We need a plug-on, touch-safe surge arrester for the ends and open points of underground cable. It goes on the spare 200 A loadbreak bushing of a pad-mounted transformer. The network is 25 kV class, up to 15.2 kV to earth, with 125 kV impulse gear. It must take 5 kA lightning discharges. About 20,000 a year, middle of the market: price counts, but not before staying dry. These cabinets flood, so it has to work under water, with its whole outside at earth potential (screen to IEEE 592).

The bushing is IEEE 386 interface 7A. Take it as a collar 69 mm across and 10 mm long, a taper from 43.5 to 33.5 mm over 80 mm, a 6 mm latching groove, then a 34 mm nose ending 90 mm from the collar's face. Its contact takes a 12.7 mm probe, whose tip must stand 20 to 28 mm proud of our mouth. These are nominal sizes; we don't have the gauge yet. Pulling off must take 222 to 890 N, and a small arc drawn on parting has to go out. Crews work with an insulated stick with a 12 mm thick hook, and may pull 2.2 kN on a stuck one.

Room is tight: no more than 225 mm from mouth to back, 300 mm below the bushing's axis (earth lead apart) and 90 mm wide. Keep it under 3.5 kg, since it's lifted on the end of a stick. The earth point is up to 0.7 m away; earth connections are M10, tightened to 15 N m. A failed unit may see 10 kA for 0.17 s and mustn't throw pieces about. Nobody repairs these, they get swapped.

The designer's answer:

**What the brief asks of the inside**

Three loads matter. Voltage is there all the time: 15.2 kV to earth, with 125 kV impulses, in a wet cabinet. Current comes rarely: 5 kA surges, and 10 kA for 0.17 s if the arrester fails. The third is the lineman: 2.2 kN on the stick and 15 N m on the earth nut. Rubber must seal and insulate, but it should carry no contact force.

**Decisions**

1. **Four varistors, hung at right angles to the bushing.** A bought zinc-oxide disc, 36 mm across and 34 mm high, is rated 4.5 kV. Four give 18 kV, a rating that allows 15.3 kV continuously. Three would give only 13.5 kV, below the service voltage. A column in line with the bushing loses on length: 118 mm from mouth to probe seat plus 136 mm of discs is 254 mm, against 225 allowed. So the body is an elbow, with the column in a leg below the probe.

2. **One rigid module, with no spring.** A spring would need a shunt for the surge current. Relying on the stretch of the rubber would leave the contacts to a material that relaxes. Instead, live electrode, discs and ground plug are bonded with silver epoxy and wrapped in 1.5 mm of glass cloth and epoxy, 39 mm across. The wrap fills a 4 mm wide groove in a neck at each end. The module can be tested before it goes in.

3. **Metal-to-metal joints on a hexagonal lug.** The electrode's M12 spigot screws into a copper lug at 20 N m, which clamps with about 20 / (0.2 × 0.012) = 8.3 kN. The lug stands 1 mm proud of the rubber, so the electrode seats on copper. The earth nut's 15 N m comes back through stud, plug, wrap and spigot to the lug. A round lug would hang on its bond alone; a 24 mm hexagon also keys itself.

4. **Solid rubber between two conducting skins.** Air beside live metal would discharge. A semiconducting insert, 46 mm across, surrounds the lug and reaches 5 mm past the top of the first disc, so it screens the sharp metal there. An earthed semiconducting shield, 2.5 mm thick over most of its area, forms the outside right to the mouth. A bare cuff would keep earth farther from the open mouth, but leave 17 mm of the outside unearthed. On the cuff the shield is 2 mm thick, which leaves a 1.5 mm insulating lining round the bushing's collar. The insulating EPDM between insert and shield is about 10.6 mm at its thinnest. On the barrel the stress at the insert is 15.3 / (23 × ln(33.6/23)) = 1.8 kV/mm.

5. **A socket that stretches and latches.** The taper is free at 42 to 32 mm, 0.75 mm a side under the bushing, so it grips and drives out air and water. A ring in the insert, 29 mm across, rides over the 34 mm nose and drops into its groove.

6. **A copper probe with an insulating nose.** The 12.7 mm probe screws into the lug with a 3/8-16 thread. Its copper ends 27 mm inside the mouth. A 52 mm acetal follower goes on from there and stands 25 mm proud. An arc drawn on parting runs along the acetal, whose gas is meant to put it out. The follower sits on a glass-fibre pin, because a metal one would carry the current on into the nose.

7. **Steel inside the pulling eye.** In plain rubber the eye's two legs, 9 × 10 mm each, would see 2,200 / 180 = 12 MPa, about what such rubber breaks at. Two stainless leaves, 2.5 mm each, lie back to back in the eye. One bent leaf would pull off-centre; a pair balances. Their flanges spread the pull over about 2,070 mm² of the back wall: 1.1 MPa on average. A full 2.5 mm of screen stays between flange and insulation.

8. **A seal squeezed from both sides.** The bore is 1.5 mm smaller than the module, so no air lies beside it. At the foot, a lip inside and a bead outside make 12.5 mm of rubber, which plug and end cap squeeze to 10.5 mm, or 16%. The stud's hole in the plug is blind.

9. **A way out for gas.** The foot's wall is 10.75 mm, against 16.25 mm higher up the leg, and the cap isn't crimped. If a disc fails, the foot should swell out of the cap and vent downwards while the wrap holds the pieces.

10. **A 25 mm² earth braid.** At 10 kA for 0.17 s it warms by about 190 K, counting its rising resistance. A 16 mm² braid would gain about 700 K and lose its tin. A separate AWG14 wire ties the shield's drain tab to the stud. A 6 mm steel sleeve in the 7 mm tab sets how far the screw can squeeze the rubber.

**How each piece is made at 20,000 a year**

- Shield, insert and insulation: injection-moulded EPDM, each on the pieces before it. Moulded bonds leave no gaps. The shield's thin foot must strip off its core, and the insert's locking ring is stripped hot.
- Port cap: compression-moulded semiconducting EPDM. It closes the port through which the insulation is injected. The port leans 18°, but its bore's cone is 20° a side, so the core draws straight up.
- Eye cores: stamped from 304 strip, with a bend radius of one thickness. A weld fills the groove between the two bends, no higher than the flanges.
- Lug and probe: copper bar, machined and tinned. Hexagon bar gives the lug its probe seat without facing a round.
- Electrode and plug: aluminium 6061-T6, turned and tinned.
- Wrap: glass cloth in epoxy, wound on the column.
- Pin: pultruded rod, turned; the acetal follower is injected on its grooved end.
- End cap: drawn from 1 mm stainless. Rating plate: stamped from 0.5 mm.
- Bought: varistors, M10 × 55 stud, nuts, washers, braid with lugs, drain wire with terminals, and the tab's M5 screw, sleeve and dome nut.

**Building it from the inside out**

1. Weld the eye cores as a pair, prime them and mould the shield round them. Mould the insert on its lug.
2. Inject the insulation between shield and insert, then glue in the port cap with conductive glue.
3. Bond electrode, discs and plug; wrap and cure the column while it is clamped. Lock the stud into the plug.
4. Grease the bore and push in the module, with a cord laid beside it to let the air out. Tighten it with a pin spanner while a bar in the probe's thread holds the lug.
5. Tighten the probe to 10 N m with a 6 mm key through its end, then screw in the follower.
6. Press on the end cap; add rating plate and first nut.
7. Add washer, drain terminal, earth lead, washer, spring washer and outer nut. Screw the drain wire to the tab.

**Against the brief**

- Mouth to back: met, 200 mm of 225. Below the axis: met, 262 mm of 300, to the stud's tip. Width: met, 76 mm of 90.
- Mass: met, 2.95 kg against 3.5.
- 15.2 kV continuous: met at 15.3 kV, with almost nothing spare. 5 kA discharge: met by the disc's rating.
- 125 kV impulse gear: to be tested. Residual voltage is estimated at 64 kV at 10 kA.
- Probe: met, 12.7 mm and 25 mm proud (20 to 28 asked). Hook: met, the opening is 24 × 15.5 mm for 12 mm.
- Fit on the bushing: to be tested. Both socket cores must be proved on the standard's gauge before release.
- Pull-off force: to be tested. The estimate of 260 to 310 N lies near the lower limit, 222 N. If the force falls short, the locking ring's 29 mm bore must be made smaller.
- 2.2 kN on the eye: to be tested. The estimate for the skin of the steel's crown is 210 to 260 MPa, about where annealed 304 yields, so a small set is possible. Before release that crown, 4.5 mm deep, must be made deeper; 25 mm of length is free for it.
- Earth nut at 15 N m: to be tested. The lug's bonded flats see about 0.5 MPa.
- Earth lead: met, M10 lugs and about 0.83 m long for 0.7 m.
- 10 kA for 0.17 s without thrown pieces: to be tested. The stainless stud also depends on the clamped cap, plate and nut to share its current. Alone, its 58 mm² would warm by over 900 K, so their share must be worked out first, or the stud made of a better conductor.
- Whole outside at earth potential: covered, but not shown until the screen's resistance is measured. The shield covers all 17 mm of the cuff and ends at the mouth.
- Flashover on parting at 15.2 kV: to be tested, and passed before release. The shielded cuff brings earth 17 mm nearer the live bushing than a bare one would.
- Working under water, the parting arc and the screen's resistance to IEEE 592: to be tested.
- Price: not costed. Three rubber mouldings, the last between the other two, and the wound module are the dear steps, accepted for insulation without air.
- Repair: none planned; a failed arrester is swapped whole.

design.py (build123d, millimetres) builds the pieces and their assembly, and ends with product, the parts list, where each made piece names the folder of its shop programs. Its other words: joins: how the copies of a body hold; order: each copy with the way it comes from, and how far; stands: false if it is held, hung or bolted down; mounted: what a wall, door or bench holds; in_place: wound, tied or threaded where it sits; yearly: how many are made in a year; spec: the ratings, loads, sizes and flows of such a product; tools: tool points with their payload; harnesses: wires and cables with their ends, holds and runs, cut to length.

FILE: design.py
"""Elbow surge arrester, 18 kV, for a 200 A loadbreak bushing."""
from functools import cache
from math import radians, tan

from build123d import *

# The rubber pieces are drawn round the point where the probe's axis (x) crosses the leg's (z).
AXIS_HEIGHT = 315.5
CLASS_KV = 25

# Barrel and cuff
MOUTH_X, BACK_X = -130, 42
CUFF_R, CUFF_L, CUFF_EDGE, CUFF_WALL = 38, 17, 1, 2  # the shield is thinner here, to leave the recess its insulating lining
BARREL_R, BARREL_TAPER_X, BACK_R, BACK_EDGE = 37.5, -60, 34, 3
BARREL_X = MOUTH_X + CUFF_L
WALL, BACK_WALL, BACK_COVE = 2.5, 7, 12
CROTCH_R, STEP_BLEND, EDGE_R = 5, 3, 0.8
PANEL_X, PANEL_L, PANEL_H, PANEL_CORNER, PANEL_DEPTH = -81, 39, 21, 5, 0.8

# Leg
NECK_R, HIP_R, LEG_R, FOOT_R = 35, 38, 35, 29.5
HIP_TOP, HIP_BOTTOM, LEG_TOP, LEG_BOTTOM, FOOT_TOP, FOOT_END = -48, -76, -81, -153, -188, -227
SQUEEZE = 0.75  # the rubber is drawn free: module and cap press it by this much a side
BEAD_H, BEAD_RAMP, FOOT_LEAD = 7, 2, 1.5  # end seal: a bead under the cap
LIP, LIP_H = 0.5, 8  # and a lip on the plug
# The foot is the thinnest wall and isn't crimped: the gas of a failed disc swells it out of the cap and leaves there.

# Pulling eye on its cross of ribs
EYE_END, EYE_T, EYE_H, EYE_TIP_H, EYE_SLOPE_L = 70, 10, 42, 26, 10
EYE_HOLE_X, EYE_HOLE_R = 51.5, 12
EYE = Pos(EYE_HOLE_X, 0, 0)
RIB_H, RIB_CORNER, UPRIGHT_RIB, CROSS_RIB = 6, 1.5, (13, 54), (52, 8)
CORE_T, CORE_COVER, CORE_FOOT_H = 2.5, 1, 50  # the eye's steel: two flanged leaves, back to back
FLANGE_X, FLANGE_R = BACK_X - BACK_WALL + WALL, 27  # a full wall of screen lies between flange and insulation
CORE_KEY_D, CORE_KEY_R, CORE_KEY_SPREAD = 6, 19, 80  # three holes in each flange, which the rubber keys through
JAW_W, JAW_Z, JAW_GRIP = 1.5, 8, 0.5  # four notches in the opening, where the mould grips the steel

# Injection port and its cap, along the port's axis
PORT = Location((8, 0, 0), (0, 18, 0))
PORT_D, PORT_ROOT, PORT_TOP, PORT_BLEND = 20.5, 26, 43.5, 1.5
PORT_BORE, PORT_CONE = 15, 20  # the bore's cone is wider than the port's lean, so that its core draws straight up
PORT_STEM_L, GLUE_GAP, GLUE_BED = 5, 0.25, 1  # conductive glue fills the room round and under the cap's stem
PORT_RIM_D, PORT_RIM_T, PORT_RIM_EDGE, PORT_CROWN_D, PORT_CROWN_T = 25, 3, 1.2, 18, 2

# Drain tab
TAB_X, TAB_Z, TAB_R, TAB_T, TAB_SLOPE = -39, -174, 8, 7, 30
TAB_HOLE, SLEEVE_D, SLEEVE_L = 7.5, 8, 6  # the screw clamps through a sleeve, which sets the squeeze on the tab

# Socket: IEEE 386 200 A loadbreak interface 7A (25 kV class), drawn free; the bushing stretches the taper by about 0.75 a side.
# Nominal sizes, to be proved on the standard's gauge
RECESS_R, RECESS_L, TAPER_MOUTH_R, TAPER_EDGE = 34.5, 10, 21, 4
TAPER_END_X, TAPER_END_R = -40, 16
RING_L, RING_R, NOSE_R, NOSE_X, NOSE_EDGE = 6, 14.5, 17.2, -30, 1.5  # the locking ring catches behind the bushing's nose
INSERT_R, INSERT_X, INSERT_EDGE = 23, -53, 3

# Probe lug, of hexagon bar so that it can't turn in the insert
LUG_FLATS, LUG_TOP, LUG_BOTTOM, LUG_NECK_D, LUG_NECK_L, LUG_PROUD = 24, 11, -33, 22, 14, 1
LUG_TAP_DRILL, TAP_PAST, DRILL_PAST = 8, 3, 3  # in each blind hole the thread runs past the screw, and the drill past the thread

# Probe: IEEE 386, 12.7 across with a 3/8-16 UNC thread
PROBE_D, PROBE_TIP_X, FOLLOWER_L, TIP_D, TIP_L, TIP_EDGE = 12.7, -155, 52, 10, 9, 2
THREAD_D, THREAD_PITCH, THREAD_L, RELIEF_D, RELIEF_L = 9.525, 25.4 / 16, 15, 7.4, 3.15
SEAT_X, SEAT_D = -LUG_FLATS / 2, 14  # the probe's shoulder on the lug
PROBE_L = SEAT_X - PROBE_TIP_X - FOLLOWER_L
KEY_FLATS, KEY_L, KEY_PILOT_D, KEY_PILOT_L = 6.1, 8, 6.2, 10  # socket for the 6 mm key that tightens the probe to 10 N m
PIN_D, PIN_PITCH, PIN_GRIP, PIN_THREAD_L, PIN_COVER = 6, 1, 22, 14, 3.5  # the pin screws in behind the socket, M6
PIN_L = PIN_GRIP + FOLLOWER_L - PIN_COVER
PIN_GROOVES, PIN_GROOVE_W, PIN_GROOVE_D = (6, 12), 2, 5  # from the pin's tip
CHAMFER, THREAD_LEAD = 0.5, 1.2

# Module, from the lug down: live electrode, discs and ground plug, bonded face to face and wrapped in glass and epoxy under load
DISC_D, DISC_H, DISCS, WRAP_T = 36, 34, 4, 1.5
MODULE_D = DISC_D + 2 * WRAP_T
BORE_R = MODULE_D / 2 - SQUEEZE
GRIP_L, GRIP_GROOVE_W, GRIP_GROOVE_D = 12, 4, 33  # the wrap grips a knurled and grooved neck at each end
ELECTRODE_H, ELECTRODE_LEAD_L, ELECTRODE_LEAD_D = 16, 3, 35
SPIGOT_D, SPIGOT_PITCH, SPIGOT_DRILL, SPIGOT_L, SPIGOT_RELIEF_D = 12, 1.75, 10.2, 17, 9.5  # M12 into the lug
SPANNER_D, SPANNER_L, SPANNER_R = 5, 6, 13.5  # holes for the pin spanner that tightens the module to 20 N m
COLUMN_TOP = LUG_BOTTOM - ELECTRODE_H
COLUMN_BOTTOM = COLUMN_TOP - DISCS * DISC_H
PLUG_H = COLUMN_BOTTOM - FOOT_END
SKIRT_R, SKIRT_Z = 22, COLUMN_TOP - 5  # the insert screens the electrode and the first disc's edge

# Earth end: stud M10, lugs M10
CAP_D, CAP_H, CAP_CORNER, PLATE_D = 62, 9, 2, 40
CAP_T, PLATE_T, STUD_L = 1, 0.5, 55
STUD_D, STUD_PITCH, STUD_PROUD, STUD_HOLE = 10, 1.5, 34, 10.5
STUD_KEY, STUD_KEY_L = 5, 6
STUD_GRIP = STUD_L - STUD_PROUD - CAP_T
NUT_FLATS, NUT_H, WASHER_D, WASHER_T = 16, 8.4, 20, 2
LOCK_WASHER_BORE, LOCK_WASHER_D, LOCK_WASHER_T = 10.2, 16, 2.5
SCREW_D, SCREW_L, SCREW_HEAD_D, SCREW_HEAD_H, SCREW_HOLE = 5, 14, 9.5, 3.7, 5.3  # the tab's screw M5
TAB_WASHER_D, TAB_WASHER_T = 10, 1
TAB_LOCK_BORE, TAB_LOCK_D, TAB_LOCK_T = 5.1, 9.2, 1.2
DOME_FLATS, DOME_HEX_H, DOME_D, DOME_H, DOME_THREAD_L = 8, 4, 7.6, 10, 6
TERMINAL_T, TERMINAL_L, TERMINAL_RIM, TERMINAL_NECK, TERMINAL_BARREL_D, TERMINAL_BARREL_L = 0.8, 18, 2.2, 3.4, 4.4, 6
PALM_W, PALM_T, PALM_L, THROAT_L = 16, 2, 11, 5
CRIMP_L, CRIMP_W, CRIMP_H, CRIMP_WALL = 12, 13, 4.8, 1
CAP_Z = FOOT_END - CAP_T
INNER_NUT_Z = CAP_Z - PLATE_T - NUT_H
TERMINAL_Z = INNER_NUT_Z - WASHER_T - TERMINAL_T
OUTER_WASHER_Z = TERMINAL_Z - PALM_T - WASHER_T
STUD_LUG = Location((0, 0, TERMINAL_Z), (180, 0, 180))
DRAIN_BOW = [(-50, -205), (-52, -215), (-43, -226)]  # (x, z) on the drain wire
FREE_LUG = Pos(-67, 22, -229) * Rot(90, 0, 209)

# A place on a run is (x, y, z, lean in its face, roll about x).
BRAID_W, BRAID_T, BRAID_FLARE = 20, 2.5, 12
WEAVE_ROWS, WEAVE_PICK, WEAVE_DIP = 10, 4, 0.5
BRAID_RUNS = [
    [(-56, 0, -239, 0, 72), (-105, 2, -244, 5, 66), (-154, 2, -252, 5, 52), (-218, 0, -249, 8, 0)],
    [(-218, -5, -249, 8, 0), (-195, -8, -246, 0, 25), (-160, -13, -247, -5, 42), (-76, -17, -262, -5, 10), (-5, -20, -274, 8, 0)],
    [(-5, -25, -274, 8, 0), (-168, -21, -292, 12, 0), (-208, -18, -305, 29, 0)],
    [(-208, -13, -305, 29, 0), (-130, 14, -267, 29, 0)],
]


def turned(points, axis=Axis.Z):
    """The solid of an outline in the XZ plane, turned about the axis."""
    with BuildPart() as solid:
        with BuildSketch(Plane.XZ):
            Polygon(*points, align=None)
        revolve(axis=axis)
    return solid.part


def rod(d, z0, z1):
    return Solid.make_cylinder(d / 2, z1 - z0, Plane.XY.offset(z0))


def band(bore, d, z0, z1):
    return rod(d, z0, z1) - rod(bore, z0, z1)


def blind_thread(d, drill, screw_l):
    """The room of a tapped hole, from z = 0 down, for a screw that goes in by screw_l."""
    return rod(d, -screw_l - TAP_PAST, 0) + rod(drill, -screw_l - TAP_PAST - DRILL_PAST, 0)


def corner(sketch, x, z):
    return sketch.vertices().sort_by_distance((x, z, 0))[0]


@cache
def elbow(wall=0):
    """Barrel and leg, blended at the crotch; with a wall, the room inside the shield."""
    back = BACK_X - (BACK_WALL if wall else 0)
    with BuildPart() as body:
        with BuildSketch(Plane.XZ) as barrel:
            with BuildLine():
                Polyline((back, BACK_R - wall), (back, 0), (BARREL_X, 0), (BARREL_X, BARREL_R - wall), (BARREL_TAPER_X, BARREL_R - wall))
                TangentArc((BARREL_TAPER_X, BARREL_R - wall), (back, BACK_R - wall), tangent=(1, 0))
            make_face()
            fillet(corner(barrel, back, BACK_R), BACK_COVE if wall else BACK_EDGE)
        revolve(axis=Axis.X)
        with BuildSketch(Plane.XZ) as leg:
            with BuildLine():
                Polyline((NECK_R - wall, 0), (0, 0), (0, FOOT_END), (FOOT_R - wall, FOOT_END), (FOOT_R - wall, FOOT_TOP), (LEG_R - wall, LEG_BOTTOM),
                         (LEG_R - wall, LEG_TOP + wall / 3), (HIP_R - wall, HIP_BOTTOM + wall / 3), (HIP_R - wall, HIP_TOP))
                TangentArc((HIP_R - wall, HIP_TOP), (NECK_R - wall, 0), tangent=(0, 1))
            make_face()
            fillet([corner(leg, HIP_R, HIP_BOTTOM), corner(leg, LEG_R - wall, LEG_TOP)], STEP_BLEND)
        revolve(axis=Axis.Z)
        fillet(body.edges().filter_by(GeomType.BSPLINE), CROTCH_R + wall)
    return body.part


@cache
def socket_core():
    """The bushing's room: recess, taper, locking ring and nose, then the probe's way to the lug."""
    floor = MOUTH_X + RECESS_L
    with BuildPart() as core:
        with BuildSketch(Plane.XZ) as outline:
            with BuildLine():
                Polyline((TAPER_END_X + RING_L, NOSE_R), (NOSE_X, NOSE_R), (NOSE_X, SEAT_D / 2), (SEAT_X, SEAT_D / 2), (SEAT_X, 0),
                         (MOUTH_X, 0), (MOUTH_X, RECESS_R), (floor, RECESS_R), (floor, TAPER_MOUTH_R), (TAPER_END_X, TAPER_END_R))
                ThreePointArc((TAPER_END_X, TAPER_END_R), (TAPER_END_X + RING_L / 2, RING_R), (TAPER_END_X + RING_L, NOSE_R))
            make_face()
            fillet(corner(outline, floor, TAPER_MOUTH_R), TAPER_EDGE)
            fillet([corner(outline, x, NOSE_R) for x in (TAPER_END_X + RING_L, NOSE_X)], NOSE_EDGE)
            fillet(corner(outline, floor, RECESS_R), CUFF_EDGE)
        revolve(axis=Axis.X)
    return core.part


@cache
def bore_core():
    """The module's room, with its lead-in and the sealing lip."""
    top, lip_r = LUG_BOTTOM + LUG_PROUD - FOOT_END, BORE_R - LIP
    return Pos(0, 0, FOOT_END) * turned([(0, 0), (BORE_R + FOOT_LEAD, 0), (lip_r, 2 * FOOT_LEAD), (lip_r, LIP_H), (BORE_R, LIP_H + BEAD_RAMP), (BORE_R, top), (0, top)])


def port_cone(start, end, gap=0):
    """The port's bore between two places on its axis, less a gap a side."""
    r0, r1 = (PORT_BORE / 2 - gap - (PORT_TOP - z) * tan(radians(PORT_CONE)) for z in (start, end))
    return Solid.make_cone(r0, r1, end - start, Plane.XY.offset(start))


def eye_opening(grow=0):
    with BuildSketch() as opening:
        with Locations((EYE_HOLE_X, 0)):
            Circle(EYE_HOLE_R + grow)
        split(bisect_by=Plane.YZ.offset(BACK_X + RIB_H - grow))
    return opening.sketch


def eye_outline(inset=0):
    """The eye's plate less its D-shaped opening, or the plate drawn in and the opening widened by the cover over the steel."""
    with BuildSketch() as plate:
        Polygon((BACK_X - 2, -EYE_H / 2), (EYE_END - EYE_SLOPE_L, -EYE_H / 2), (EYE_END, -EYE_TIP_H / 2),
                (EYE_END, EYE_TIP_H / 2), (EYE_END - EYE_SLOPE_L, EYE_H / 2), (BACK_X - 2, EYE_H / 2), align=None)
        if inset:
            offset(amount=-inset)
        add(eye_opening(inset), mode=Mode.SUBTRACT)
    return plate.sketch


@cache
def make_eye_core():
    """The leaf on the side of +y."""
    foot_l = BACK_X + RIB_H - CORE_COVER - FLANGE_X
    with BuildPart() as leaf:
        with BuildSketch(Plane.XZ) as blade:
            add(eye_outline(CORE_COVER))
            with Locations((FLANGE_X + foot_l / 2, 0)):
                Rectangle(foot_l, CORE_FOOT_H)
            fillet(blade.vertices().filter_by(lambda vertex: vertex.X > BACK_X), CORE_T / 2)
        extrude(amount=-CORE_T)
        with BuildSketch(Plane.YZ.offset(FLANGE_X)):
            Circle(FLANGE_R)
            Rectangle(FLANGE_R, CORE_FOOT_H, align=(Align.MIN, Align.CENTER), mode=Mode.INTERSECT)
            with PolarLocations(CORE_KEY_R, 3, -CORE_KEY_SPREAD / 2, CORE_KEY_SPREAD, endpoint=True):
                Circle(CORE_KEY_D / 2, mode=Mode.SUBTRACT)
        extrude(amount=CORE_T)
        for inward in (CORE_T, 0):  # the bend, inside and outside
            fillet(leaf.edges().filter_by(Axis.Z).sort_by_distance((FLANGE_X + inward, inward, 0))[0], 2 * CORE_T - inward)
    return leaf.part


def eye_cores():
    return [Rot(turn, 0, 0) * make_eye_core() for turn in (0, 180)]


@cache
def shield_outside():
    """The shield as its mould's halves shape it."""
    bead_r, tab_root = CAP_D / 2 - CAP_T + SQUEEZE, FOOT_R - WALL
    with BuildPart() as shield:
        add(elbow())
        chamfer(shield.edges().sort_by(Axis.Z)[0], FOOT_LEAD)
        with BuildSketch(Plane.YZ.offset(BACK_X)):
            RectangleRounded(*UPRIGHT_RIB, RIB_CORNER)
            RectangleRounded(*CROSS_RIB, RIB_CORNER)
        extrude(amount=RIB_H)
        fillet(shield.edges(Select.NEW) + shield.edges().group_by(Axis.X)[-1], EDGE_R)
        with BuildPart() as eye:
            with BuildSketch(Plane.XZ):
                add(eye_outline())
            extrude(amount=EYE_T / 2, both=True)
            fillet(eye.edges().filter_by(Plane.XZ), EDGE_R)
        with BuildPart() as tab:
            with BuildSketch(Plane.XZ):
                with BuildLine():
                    nose = CenterArc((TAB_X, TAB_Z), TAB_R, 180 - TAB_SLOPE, 90 + TAB_SLOPE)
                    Polyline(nose @ 1, (-tab_root, TAB_Z - TAB_R), (-tab_root, LEG_BOTTOM), (1 - LEG_R, LEG_BOTTOM), nose @ 0)
                make_face()
            extrude(amount=TAB_T / 2, both=True)
            fillet(tab.edges().filter_by(Plane.XZ), EDGE_R)
            with Locations(Location((TAB_X, 0, TAB_Z), (90, 0, 0))):
                Hole(TAB_HOLE / 2)
        add(PORT * rod(PORT_D, PORT_ROOT, PORT_TOP))
        fillet(shield.edges(Select.NEW), PORT_BLEND)
        add(Pos(0, 0, FOOT_END) * turned([(0, FOOT_LEAD), (FOOT_R, FOOT_LEAD), (bead_r, FOOT_LEAD + BEAD_RAMP), (bead_r, BEAD_H - 1), (FOOT_R, BEAD_H), (0, BEAD_H)]))
        add(turned([(BARREL_X, CUFF_R - CUFF_WALL), (BARREL_X, CUFF_R), (MOUTH_X, CUFF_R), (MOUTH_X, CUFF_R - CUFF_WALL)], Axis.X))  # over the cuff to the mouth
        fillet(shield.edges().group_by(Axis.X)[0].sort_by(SortBy.LENGTH)[-1], CUFF_EDGE)
        with BuildPart(mode=Mode.SUBTRACT):  # label panel, sunk evenly into the barrel
            with BuildSketch(Plane.XZ):
                with Locations((PANEL_X, 0)):
                    RectangleRounded(PANEL_L, PANEL_H, PANEL_CORNER)
            extrude(amount=CUFF_R)
            with Locations((PANEL_X, 0, 0)):
                Cylinder(BARREL_R - PANEL_DEPTH, 2 * PANEL_L, rotation=(0, 90, 0), mode=Mode.SUBTRACT)
    return shield.part


def eye_jaws():
    """Ribs on the mould's boss in the opening, which reach over the steel's edge."""
    with BuildPart() as jaws:
        with BuildSketch(Plane.XZ):
            with Locations((EYE_HOLE_X, -JAW_Z), (EYE_HOLE_X, JAW_Z)):
                Rectangle(EYE_H, JAW_W)
            add(eye_opening(CORE_COVER + JAW_GRIP), mode=Mode.INTERSECT)
        extrude(amount=EYE_T, both=True)
    return jaws.part


@cache
def make_shield():
    """Its origin is the eye's centre, so that the steel keeps its place in the mould as the rubber shrinks."""
    with BuildPart() as shield:
        with Locations(EYE.inverse()):
            add(shield_outside())
            add([elbow(WALL), PORT * port_cone(PORT_ROOT, PORT_TOP), eye_jaws(), *eye_cores()], mode=Mode.SUBTRACT)
    return shield.part


@cache
def lug_blank():
    with BuildPart() as lug:
        with BuildSketch(Plane.XY.offset(LUG_TOP)):
            RegularPolygon(LUG_FLATS / 2, 6, major_radius=False, rotation=30)
        extrude(amount=LUG_BOTTOM + LUG_NECK_L - LUG_TOP)
        add(rod(LUG_NECK_D, LUG_BOTTOM, LUG_BOTTOM + LUG_NECK_L))
        chamfer(lug.edges().sort_by(Axis.Z)[0], CHAMFER)
    return lug.part


def make_probe_lug():
    with BuildPart() as lug:
        add(lug_blank())
        with Locations(Location((SEAT_X, 0, 0), (0, -90, 0))):
            add(blind_thread(THREAD_D, LUG_TAP_DRILL, THREAD_L), mode=Mode.SUBTRACT)
        with Locations(Location((0, 0, LUG_BOTTOM), (180, 0, 0))):
            add(blind_thread(SPIGOT_D, SPIGOT_DRILL, SPIGOT_L), mode=Mode.SUBTRACT)
    return lug.part


@cache
def insert_outside():
    with BuildPart() as insert:
        with BuildSketch(Plane.XZ) as sleeve:
            with BuildLine():
                Polyline((INSERT_R, 0), (INSERT_X, 0), (INSERT_X, INSERT_R), (0, INSERT_R))
                RadiusArc((0, INSERT_R), (INSERT_R, 0), INSERT_R)
            make_face()
            fillet(corner(sleeve, INSERT_X, INSERT_R), INSERT_EDGE)
        revolve(axis=Axis.X)
        add(rod(2 * SKIRT_R, SKIRT_Z, 0))
        fillet([insert.edges().sort_by(Axis.Z)[0], *insert.edges().filter_by(GeomType.BSPLINE)], INSERT_EDGE)
    return insert.part


def make_insert():
    with BuildPart() as insert:
        add(insert_outside())
        add([socket_core(), bore_core(), lug_blank()], mode=Mode.SUBTRACT)
    return insert.part


def make_insulation():
    with BuildPart() as insulation:
        with BuildSketch(Plane.YZ.offset(MOUTH_X)):
            Circle(CUFF_R - CUFF_WALL)
        extrude(amount=CUFF_L)
        add([elbow(WALL), PORT * port_cone(PORT_ROOT, PORT_TOP - PORT_STEM_L - GLUE_BED)])
        add([insert_outside(), socket_core(), bore_core()], mode=Mode.SUBTRACT)
        fillet(insulation.edges().group_by(Axis.X)[0].sort_by(SortBy.LENGTH)[0], CUFF_EDGE)
    return insulation.part


def make_port_cap():
    with BuildPart() as cap:
        add(rod(PORT_RIM_D, 0, PORT_RIM_T))
        fillet(cap.edges().filter_by(GeomType.CIRCLE), PORT_RIM_EDGE)
        add([rod(PORT_CROWN_D, PORT_RIM_T, PORT_RIM_T + PORT_CROWN_T), Pos(0, 0, -PORT_TOP) * port_cone(PORT_TOP - PORT_STEM_L, PORT_TOP, GLUE_GAP)])
        ends = cap.edges().filter_by(GeomType.CIRCLE).sort_by(Axis.Z)
        fillet([ends[0], ends[-1]], EDGE_R)
    return cap.part


def threaded_end(d, relief_d, length):
    """(r, z) from a thread's tip, at z = -length, through its relief to the shoulder at 0."""
    return [(d / 2 - THREAD_LEAD, -length), (d / 2, THREAD_LEAD - length), (d / 2, -RELIEF_L), (relief_d / 2, -RELIEF_L), (relief_d / 2, 0)]


def make_probe():
    """Along z, the shoulder at 0 and the thread below it."""
    with BuildPart() as probe:
        add(turned([(0, -THREAD_L), *threaded_end(THREAD_D, RELIEF_D, THREAD_L), (PROBE_D / 2, 0), (PROBE_D / 2, PROBE_L), (0, PROBE_L)]))
        with Locations((0, 0, PROBE_L)):
            add(blind_thread(PIN_D, PIN_D - PIN_PITCH, PIN_GRIP), mode=Mode.SUBTRACT)
            Hole(KEY_PILOT_D / 2, KEY_PILOT_L)
        with BuildSketch(Plane.XY.offset(PROBE_L)):
            RegularPolygon(KEY_FLATS / 2, 6, major_radius=False)
        extrude(amount=-KEY_L, mode=Mode.SUBTRACT)
    return probe.part


def make_follower_pin():
    """Along z, the probe's end at 0."""
    tip = PIN_L - PIN_GRIP
    with BuildPart() as pin:
        add(rod(PIN_D, -PIN_GRIP, tip))
        chamfer(pin.edges().sort_by(Axis.Z)[0], CHAMFER)
        for groove in PIN_GROOVES:
            add(band(PIN_GROOVE_D, PIN_D, tip - groove - PIN_GROOVE_W, tip - groove), mode=Mode.SUBTRACT)
    return pin.part


def follower_outside():
    with BuildPart() as follower:
        add(turned([(0, 0), (PROBE_D / 2, 0), (PROBE_D / 2, FOLLOWER_L - TIP_L), (TIP_D / 2, FOLLOWER_L), (0, FOLLOWER_L)]))
        fillet(follower.edges().sort_by(Axis.Z)[-1], TIP_EDGE)
    return follower.part


def make_arc_follower():
    with BuildPart() as follower:
        add(follower_outside())
        add(make_follower_pin(), mode=Mode.SUBTRACT)
    return follower.part


def make_varistor():
    with BuildPart() as disc:
        add(rod(DISC_D, 0, DISC_H))
        chamfer(disc.edges().filter_by(GeomType.CIRCLE), CHAMFER)
    return disc.part


def grip_outline():
    """(r, z) from the face on the discs, at z = 0, up the neck to the shoulder where the wrap ends."""
    r, groove_r, land = DISC_D / 2, GRIP_GROOVE_D / 2, (GRIP_L - GRIP_GROOVE_W) / 2
    return [(0, 0), (r - CHAMFER, 0), (r, CHAMFER), (r, land), (groove_r, land), (groove_r, GRIP_L - land), (r, GRIP_L - land), (r, GRIP_L), (MODULE_D / 2, GRIP_L)]


def make_live_electrode():
    """Along z, the face on the discs at 0."""
    spigot = [(r, ELECTRODE_H - z) for r, z in reversed(threaded_end(SPIGOT_D, SPIGOT_RELIEF_D, SPIGOT_L))]
    return turned([*grip_outline(), (MODULE_D / 2, ELECTRODE_H - ELECTRODE_LEAD_L), (ELECTRODE_LEAD_D / 2, ELECTRODE_H), *spigot, (0, ELECTRODE_H + SPIGOT_L)])


def make_ground_plug():
    """Along z, the face on the discs at 0."""
    with BuildPart() as plug:
        add(turned([*grip_outline(), (MODULE_D / 2, PLUG_H - CHAMFER), (MODULE_D / 2 - CHAMFER, PLUG_H), (0, PLUG_H)]))
        with Locations((0, 0, PLUG_H)):
            add(blind_thread(STUD_D, STUD_D - STUD_PITCH, STUD_GRIP), mode=Mode.SUBTRACT)
            with PolarLocations(SPANNER_R, 2):
                Hole(SPANNER_D / 2, SPANNER_L)
    return plug.part


def make_wrap():
    """Along z, the last disc's lower face at 0; it fills the necks' grooves and the discs' chamfers."""
    column, neck = DISCS * DISC_H, turned([*grip_outline(), (0, GRIP_L)])
    with BuildPart() as wrap:
        add(rod(MODULE_D, -GRIP_L, column + GRIP_L))
        with Locations(Rot(180, 0, 0), Pos(0, 0, column)):
            add(neck, mode=Mode.SUBTRACT)
        with Locations(*[(0, 0, k * DISC_H) for k in range(DISCS)]):
            add(make_varistor(), mode=Mode.SUBTRACT)
    return wrap.part


def cup(d, floor, edge, top=CAP_H):
    with BuildPart() as solid:
        add(rod(d, floor, top))
        fillet(solid.edges().sort_by(Axis.Z)[0], edge)
    return solid.part


def make_end_cap():
    with BuildPart() as cap:
        add(cup(CAP_D, 0, CAP_CORNER + CAP_T))
        add(cup(CAP_D - 2 * CAP_T, CAP_T, CAP_CORNER), mode=Mode.SUBTRACT)
        Hole(STUD_HOLE / 2)
    return cap.part


def make_rating_plate():
    return make_ring(STUD_HOLE, PLATE_D, PLATE_T)


def make_ring(bore, d, h):
    with BuildPart() as ring:
        with BuildSketch():
            Circle(d / 2)
            Circle(bore / 2, mode=Mode.SUBTRACT)
        extrude(amount=h)
    return ring.part


def make_stud():
    with BuildPart() as stud:
        add(rod(STUD_D, -STUD_L, 0))
        chamfer(stud.edges().filter_by(GeomType.CIRCLE), 0.6)
        with BuildSketch():
            RegularPolygon(STUD_KEY / 2, 6, major_radius=False)
        extrude(amount=-STUD_KEY_L, mode=Mode.SUBTRACT)
    return stud.part


def make_nut(thread, flats, h):
    with BuildPart() as nut:
        with BuildSketch():
            RegularPolygon(flats / 2, 6, major_radius=False)
            Circle(thread / 2, mode=Mode.SUBTRACT)
        extrude(amount=h)
        add(turned([(0, 0), (flats / 2, 0), (0.6 * flats, h / 7), (0.6 * flats, h - h / 7), (flats / 2, h), (0, h)]), mode=Mode.INTERSECT)
    return nut.part


def make_dome_nut():
    with BuildPart() as nut:
        add([make_nut(SCREW_D, DOME_FLATS, DOME_HEX_H), rod(DOME_D, DOME_HEX_H, DOME_H)])
        fillet(nut.edges().sort_by(Axis.Z)[-1], DOME_D / 2 - 0.1)
        add(rod(SCREW_D, 0, DOME_THREAD_L), mode=Mode.SUBTRACT)
    return nut.part


def make_tab_screw():
    with BuildPart() as screw:
        add(rod(SCREW_HEAD_D, 0, SCREW_HEAD_H))
        fillet(screw.edges().sort_by(Axis.Z)[-1], 2)
        add(rod(SCREW_D, -SCREW_L, 0))
        with BuildSketch(Plane.XY.offset(SCREW_HEAD_H)):  # cross recess
            Rectangle(SCREW_D, 1)
            Rectangle(1, SCREW_D)
        extrude(amount=-SCREW_D / 2, mode=Mode.SUBTRACT)
    return screw.part


def make_spring_washer(bore, d, t):
    """Pressed flat."""
    with BuildPart() as washer:
        add(make_ring(bore, d, t))
        with Locations(Location((d / 2, 0, t / 2), (30, 0, 0))):  # the slanting split
            Box(d / 2, 0.4, 4 * t, mode=Mode.SUBTRACT)
    return washer.part


def make_terminal(hole):
    """Bare ring terminal of the drain wire, which leaves along x."""
    with BuildPart() as terminal:
        with BuildSketch():
            Circle(hole / 2 + TERMINAL_RIM)
            Rectangle(TERMINAL_L - TERMINAL_BARREL_L + 1, TERMINAL_NECK, align=(Align.MIN, Align.CENTER))
            Circle(hole / 2, mode=Mode.SUBTRACT)
        extrude(amount=TERMINAL_T)
        with BuildSketch(Plane.YZ.offset(TERMINAL_L)):
            with Locations((0, TERMINAL_BARREL_D / 2)):
                Circle(TERMINAL_BARREL_D / 2)
                Circle(TERMINAL_BARREL_D / 2 - TERMINAL_T, mode=Mode.SUBTRACT)
        extrude(amount=-TERMINAL_BARREL_L)
    return terminal.part


def make_braid_lug():
    """Tube lug with its barrel crimped flat on the braid, which leaves along x."""
    barrel_x = PALM_L + THROAT_L
    with BuildPart() as lug:
        with BuildSketch(Plane.YZ.offset(PALM_L)):
            with Locations((0, PALM_T / 2)):
                RectangleRounded(PALM_W, PALM_T, 0.4)
        with BuildSketch(Plane.YZ.offset(barrel_x)) as barrel:
            with Locations((0, CRIMP_H / 2)):
                RectangleRounded(CRIMP_W, CRIMP_H, 1.5)
        loft()
        extrude(barrel.sketch, CRIMP_L)
        with BuildSketch():
            with Locations((PALM_L, 0)):
                RectangleRounded(PALM_L + PALM_W / 2, PALM_W, 4, align=(Align.MAX, Align.CENTER))
            Rectangle(PALM_L, PALM_W, align=(Align.MIN, Align.CENTER))
            Circle(STUD_HOLE / 2, mode=Mode.SUBTRACT)
        extrude(amount=PALM_T)
        with Locations((barrel_x + CRIMP_L / 2, 0, CRIMP_H / 2)):
            Box(CRIMP_L, CRIMP_W - 2 * CRIMP_WALL, CRIMP_H - 2 * CRIMP_WALL, mode=Mode.SUBTRACT)
    return lug.part


def braid_section(middle, across, up, dips):
    """The braid's outline, from half its width and half its thickness as vectors; dips: the rows that pass under here."""
    side = [(across * (2 * row / WEAVE_ROWS - 1), up * (1 - WEAVE_DIP * (row in dips))) for row in range(WEAVE_ROWS + 1)]
    return Wire.make_polygon([middle + a + u for a, u in side] + [middle + a - u for a, u in reversed(side)])


def braid_end(lug, side):
    """Stations (middle, across, up) from the floor of a lug's barrel out to the braid's full width."""
    frame, floor = Plane(lug), PALM_L + THROAT_L
    crimped = (CRIMP_W / 2 - CRIMP_WALL, CRIMP_H / 2 - CRIMP_WALL)
    places = [(floor, *crimped), (floor + CRIMP_L, *crimped), (floor + CRIMP_L + BRAID_FLARE, BRAID_W / 2, BRAID_T / 2)]
    return [(frame.from_local_coords((x, 0, CRIMP_H / 2)), frame.y_dir * w * side, frame.z_dir * t) for x, w, t in places]


def make_braid():
    """Flat braid: out of the stud's lug, a quarter twist, three folds, and into the free lug."""
    stations = braid_end(STUD_LUG, 1)
    for k, run in enumerate(BRAID_RUNS):
        face = (-1) ** k
        if k:
            middle, across, up = stations[-1]
            step = Vector(run[0][:3]) - middle
            spin = Axis((0, 0, 0), across * step.Y * face)
            stations += [(middle + step / 2 - (step / 2).rotate(spin, turn), across, up.rotate(spin, turn)) for turn in range(30, 180, 30)]
        for *middle, lean, roll in run:
            frame = Plane(Rot(-roll, -lean, 0))
            stations.append((Vector(middle), frame.z_dir * BRAID_W / 2, frame.y_dir * face * BRAID_T / 2))
    stations += braid_end(FREE_LUG, -1)[::-1]
    picks = [stations[0]]
    for a, b in zip(stations[1:-2], stations[2:-1]):
        count = max(round((b[0] - a[0]).length / WEAVE_PICK), 1)
        picks += [[p + (q - p) * (k / count) for p, q in zip(a, b)] for k in range(count)]
    picks += stations[-2:]
    with BuildPart() as braid:
        add(Solid.make_loft([braid_section(*pick, range(k % 2, WEAVE_ROWS + 1, 2) if 1 < k < len(picks) - 2 else ()) for k, pick in enumerate(picks)], ruled=True), clean=False)
    return braid.part


AXIS = Pos(0, 0, AXIS_HEIGHT)
PROBE = AXIS * Location((SEAT_X, 0, 0), (0, -90, 0))
TAB = AXIS * Location((TAB_X, 0, TAB_Z), (90, 0, 0))
TAB_TERMINAL = TAB * Location((0, 0, -SLEEVE_L / 2), (180, 0, 90))
STUD_TERMINAL = AXIS * Location((0, 0, TERMINAL_Z), (0, 0, 170))


def on_leg(z, turn=0):
    return AXIS * Location((0, 0, z), (0, 0, turn))


if __name__ == "__main__":
    varistor, braid_lug = make_varistor(), make_braid_lug()
    nut, washer = make_nut(STUD_D, NUT_FLATS, NUT_H), make_ring(STUD_HOLE, WASHER_D, WASHER_T)
    assembly = Compound(children=[
        AXIS * make_insulation(),  # Insulation-1
        AXIS * EYE * make_shield(),  # Shield-1
        *[AXIS * leaf for leaf in eye_cores()],  # Eye core
        AXIS * make_insert(),  # Insert-1
        AXIS * make_probe_lug(),  # Probe lug-1
        AXIS * PORT * Pos(0, 0, PORT_TOP) * make_port_cap(),  # Port cap-1
        PROBE * make_probe(),  # Probe-1
        PROBE * Pos(0, 0, PROBE_L) * make_follower_pin(),  # Follower pin-1
        PROBE * Pos(0, 0, PROBE_L) * make_arc_follower(),  # Arc follower-1
        on_leg(COLUMN_TOP) * make_live_electrode(),  # Live electrode-1
        *[on_leg(COLUMN_TOP - (k + 1) * DISC_H) * varistor for k in range(DISCS)],  # Varistor
        on_leg(COLUMN_BOTTOM) * Rot(180, 0, 0) * make_ground_plug(),  # Ground plug-1
        on_leg(COLUMN_BOTTOM) * make_wrap(),  # Wrap-1
        on_leg(CAP_Z - STUD_PROUD) * Rot(180, 0, 0) * make_stud(),  # Stud-1
        on_leg(CAP_Z) * make_end_cap(),  # End cap-1
        on_leg(CAP_Z - PLATE_T) * make_rating_plate(),  # Rating plate-1
        on_leg(INNER_NUT_Z, 20) * nut,  # Nut-1
        on_leg(OUTER_WASHER_Z - LOCK_WASHER_T - NUT_H, 15) * nut,  # Nut-2
        *[on_leg(z) * washer for z in (INNER_NUT_Z - WASHER_T, OUTER_WASHER_Z)],  # Washer
        on_leg(OUTER_WASHER_Z - LOCK_WASHER_T) * make_spring_washer(LOCK_WASHER_BORE, LOCK_WASHER_D, LOCK_WASHER_T),  # Spring washer-1
        *[AXIS * place * braid_lug for place in (STUD_LUG, FREE_LUG)],  # Braid lug
        AXIS * make_braid(),  # Braid-1
        STUD_TERMINAL * make_terminal(STUD_HOLE),  # Stud terminal-1
        TAB_TERMINAL * make_terminal(SCREW_HOLE),  # Tab terminal-1
        TAB_TERMINAL * Pos(0, 0, TERMINAL_T) * make_spring_washer(TAB_LOCK_BORE, TAB_LOCK_D, TAB_LOCK_T),  # Tab spring washer-1
        TAB_TERMINAL * Pos(0, 0, TERMINAL_T + TAB_LOCK_T) * make_tab_screw(),  # Tab screw-1
        TAB * Pos(0, 0, -SLEEVE_L / 2) * make_ring(SCREW_HOLE, SLEEVE_D, SLEEVE_L),  # Tab sleeve-1
        TAB * Pos(0, 0, SLEEVE_L / 2) * make_ring(SCREW_HOLE, TAB_WASHER_D, TAB_WASHER_T),  # Tab washer-1
        TAB * Pos(0, 0, SLEEVE_L / 2 + TAB_WASHER_T) * make_dome_nut(),  # Dome nut-1
    ])


def made(folder, material, finish, **more):
    return {"folder": folder, "material": material, "finish": finish, **more}


def thread(male, d, pitch, start, end):
    return {"male": male, "d": d, "pitch": pitch, "from": start, "to": end}


def wire_end(on, terminal, by, place):
    frame = Plane(place)
    return {"on": on, "drawn": terminal, "by": by, "at": list(frame.from_local_coords((TERMINAL_L, 0, TERMINAL_BARREL_D / 2))), "out": list(frame.x_dir)}


def from_below(*copies):
    return [{"put": [copy], "from": [0, 0, -1], "travel": 260} for copy in copies]


BLACK, STAINLESS = "#1f232e rubber", "stainless steel"
TINNED = {"material": "copper, tinned", "finish": "tin"}
SCREEN = {"compound": "semiconducting EPDM, carbon-filled, to IEEE 592"}
COLUMN = ["Live electrode-1", *(f"Varistor-{k + 1}" for k in range(DISCS)), "Ground plug-1"]

product = {
    "name": "Elbow surge arrester, 18 kV",
    "yearly": 20000,
    "pieces": {
        "Insulation": made("insulation", "rubber EPDM", "#8590ab rubber"),
        "Shield": made("shield", "rubber EPDM", BLACK, **SCREEN),
        "Eye core": made("eye_core", "stainless steel 304", STAINLESS),
        "Insert": made("insert", "rubber EPDM", BLACK, **SCREEN),
        "Probe lug": made("probe_lug", "copper ETP", "tin", threads=[
            thread(False, THREAD_D, THREAD_PITCH, [SEAT_X, 0, 0], [SEAT_X + THREAD_L + TAP_PAST, 0, 0]),
            thread(False, SPIGOT_D, SPIGOT_PITCH, [0, 0, LUG_BOTTOM], [0, 0, LUG_BOTTOM + SPIGOT_L + TAP_PAST])]),
        "Port cap": made("port_cap", "rubber EPDM", BLACK, **SCREEN),
        "Probe": made("probe", "copper ETP", "tin", threads=[
            thread(True, THREAD_D, THREAD_PITCH, [0, 0, -RELIEF_L], [0, 0, -THREAD_L]),
            thread(False, PIN_D, PIN_PITCH, [0, 0, PROBE_L - KEY_PILOT_L], [0, 0, PROBE_L - PIN_GRIP - TAP_PAST])]),
        "Follower pin": made("follower_pin", "pultruded GRP", "#cfd3a8 plastic", threads=[thread(True, PIN_D, PIN_PITCH, [0, 0, PIN_THREAD_L - PIN_GRIP], [0, 0, -PIN_GRIP])]),
        "Arc follower": made("arc_follower", "acetal (POM)", "white plastic"),
        "Live electrode": made("live_electrode", "aluminium 6061-T6", "tin", threads=[thread(True, SPIGOT_D, SPIGOT_PITCH, [0, 0, ELECTRODE_H + RELIEF_L], [0, 0, ELECTRODE_H + SPIGOT_L])]),
        "Varistor": {"bought": "metal oxide varistor disc 36 x 34, 4.5 kV rated, 5 kA, 0.25 W", "material": "ceramic ZnO varistor", "finish": "#5d6b5d paint", "grams": 192},
        "Ground plug": made("ground_plug", "aluminium 6061-T6", "tin"),
        "Wrap": made("wrap", "insulation winding", "#cfd3a8 plastic"),  # glass cloth in epoxy
        "Stud": {"bought": "ISO4026 M10x55", "material": "stainless steel 304", "finish": STAINLESS},
        "End cap": made("end_cap", "stainless steel 304", STAINLESS),
        "Rating plate": made("rating_plate", "stainless steel 304", "polished stainless steel"),
        "Nut": {"bought": "ISO4032 M10", "material": "stainless steel 304", "finish": STAINLESS},
        "Washer": {"bought": "ISO7089 M10", "material": "stainless steel 304", "finish": STAINLESS},
        "Spring washer": {"bought": "spring lock washer M10, DIN 7980, square section, 10.2 x 16 x 2.5", "material": "stainless steel 304", "finish": STAINLESS, "grams": 2},
        "Braid lug": {"bought": "tube lug for flat braid 25 mm2, M10", **TINNED, "grams": 11},
        "Braid": {"bought": "tinned copper flat braid 25 mm2, 20 x 2.5, by the metre", **TINNED, "grams": 200},
        "Stud terminal": {"bought": "uninsulated ring terminal 2.5 mm2, M10", **TINNED, "grams": 1.3},
        "Tab terminal": {"bought": "uninsulated ring terminal 2.5 mm2, M5", **TINNED, "grams": 1},
        "Tab screw": {"bought": "ISO7045 M5x14", "material": "stainless steel 304", "finish": STAINLESS},
        "Tab spring washer": {"bought": "spring lock washer M5, DIN 127, 5.1 x 9.2 x 1.2", "material": "stainless steel 304", "finish": STAINLESS, "grams": 0.4},
        "Tab sleeve": {"bought": "round spacer for M5, 5.3 x 8 x 6", "material": "stainless steel 304", "finish": STAINLESS, "grams": 1.3},
        "Tab washer": {"bought": "ISO7089 M5", "material": "stainless steel 304", "finish": STAINLESS},
        "Dome nut": {"bought": "DIN1587 M5", "material": "stainless steel 304", "finish": STAINLESS},
    },
    "joins": [
        # TIG with 308L: a flush tack at the tip, then a seam of 3 throat along the whole groove between the two bends,
        # no higher than the flanges, which it ties into one plate; the bead isn't drawn
        ["Eye core-1", "Eye core-2", "weld"],
        ["Shield-1", "Eye core-1", "overmould"], ["Shield-1", "Eye core-2", "overmould"], ["Insert-1", "Probe lug-1", "overmould"],  # the metal is primed first
        ["Insulation-1", "Shield-1", "overmould"], ["Insulation-1", "Insert-1", "overmould"],
        ["Port cap-1", "Shield-1", "glue"],  # a conductive glue, so that the screen is closed
        ["Arc follower-1", "Follower pin-1", "overmould"],
        ["Probe-1", "Follower pin-1", "glue"], ["Stud-1", "Ground plug-1", "glue"],  # locking compound in the threads
        *[[upper, lower, "glue"] for upper, lower in zip(COLUMN, COLUMN[1:])],  # silver epoxy
        *[["Wrap-1", copy, "glue"] for copy in COLUMN],  # the wrap's own resin
        ["Wrap-1", "Insulation-1", "press"], ["Ground plug-1", "Insulation-1", "press"],  # in silicone grease, with a cord laid in to let the air out and then drawn
        ["End cap-1", "Shield-1", "press"], ["Tab sleeve-1", "Shield-1", "press"],
        ["Braid lug-1", "Braid-1", "crimp"], ["Braid lug-2", "Braid-1", "crimp"],
    ],
    "order": [  # shield, insert, insulation and follower are each injection moulded on the pieces before them
        {"put": ["Eye core-1"]}, {"put": ["Eye core-2"], "from": [0, -1, 0], "travel": 10}, {"put": ["Shield-1"], "in_place": "poured"},
        {"group": "insert", "steps": [{"put": ["Probe lug-1"]}, {"put": ["Insert-1"], "in_place": "poured"}]},
        {"put": ["@insert"], "path": [[0, 0, 5], [-170, 0, 0]]},
        {"put": ["Insulation-1"], "in_place": "poured"},
        {"put": ["Port cap-1"], "from": list(Plane(PORT).z_dir), "travel": 20},
        {"group": "module", "steps": [{"put": COLUMN[:1]}, *from_below(*COLUMN[1:]), {"put": ["Wrap-1"], "in_place": "wound"}, *from_below("Stud-1")]},
        *from_below("@module"),  # a bar in the probe's thread holds the lug while the module is tightened
        {"put": ["Probe-1"], "from": [-1, 0, 0], "travel": 150},
        {"group": "follower", "steps": [{"put": ["Follower pin-1"]}, {"put": ["Arc follower-1"], "from": [-1, 0, 0], "travel": 55}]},
        {"put": ["@follower"], "from": [-1, 0, 0], "travel": 60},
        *from_below("End cap-1", "Rating plate-1", "Nut-1", "Washer-1", "Stud terminal-1"),
        {"group": "earth lead", "steps": [
            {"put": ["Braid-1"]},
            *[{"put": [f"Braid lug-{k + 1}"], "from": list(-Plane(place).x_dir), "travel": CRIMP_L + 2} for k, place in enumerate((STUD_LUG, FREE_LUG))]]},
        *from_below("@earth lead", "Washer-2", "Spring washer-1", "Nut-2"),
        *[{"put": [copy], "from": [0, side, 0], "travel": 40} for copy, side in (
            ("Tab sleeve-1", 1), ("Tab terminal-1", 1), ("Tab spring washer-1", 1), ("Tab screw-1", 1), ("Tab washer-1", -1), ("Dome nut-1", -1))],
    ],
    "harnesses": [{
        "name": "Drain wire",
        "ends": {"tab": wire_end("Tab screw-1", "Tab terminal-1", "ring M5", TAB_TERMINAL), "stud": wire_end("Stud-1", "Stud terminal-1", "ring M10", STUD_TERMINAL)},
        "runs": [{"via": ["tab", 70, *[[x, 6, AXIS_HEIGHT + z] for x, z in DRAIN_BOW], "stud"], "dressed": True}],
        "wires": [["PE", "tab.1", "stud.1", "AWG14 green-yellow"]],
    }],
    "stands": False,
    "mounted": ["Insulation-1"],  # it hangs on the transformer's bushing
    "spec": {
        "volts": 15300, "hz": 50, "ka": 10, "bil_kv": 125, "watts_lost": 1, "ip": 68, "grams": 2950,  # volts: continuous, to earth; ka: fault current
        "loads": [{"on": "Shield-1", "newtons": 2200, "way": [1, 0, 0], "at": [EYE_HOLE_X + EYE_HOLE_R, 0, AXIS_HEIGHT]}],  # proof pull on the eye
        "mates": [["Insulation-1", "IEEE 386 200 A loadbreak interface 7A"], ["Stud-1", "stud M10"], ["Braid lug-2", "lug M10"]],
        "swap": {"pull": [1, 0, 0], "grip": "Shield-1", "release": "pull", "live": False, "tools": True},
    },
}
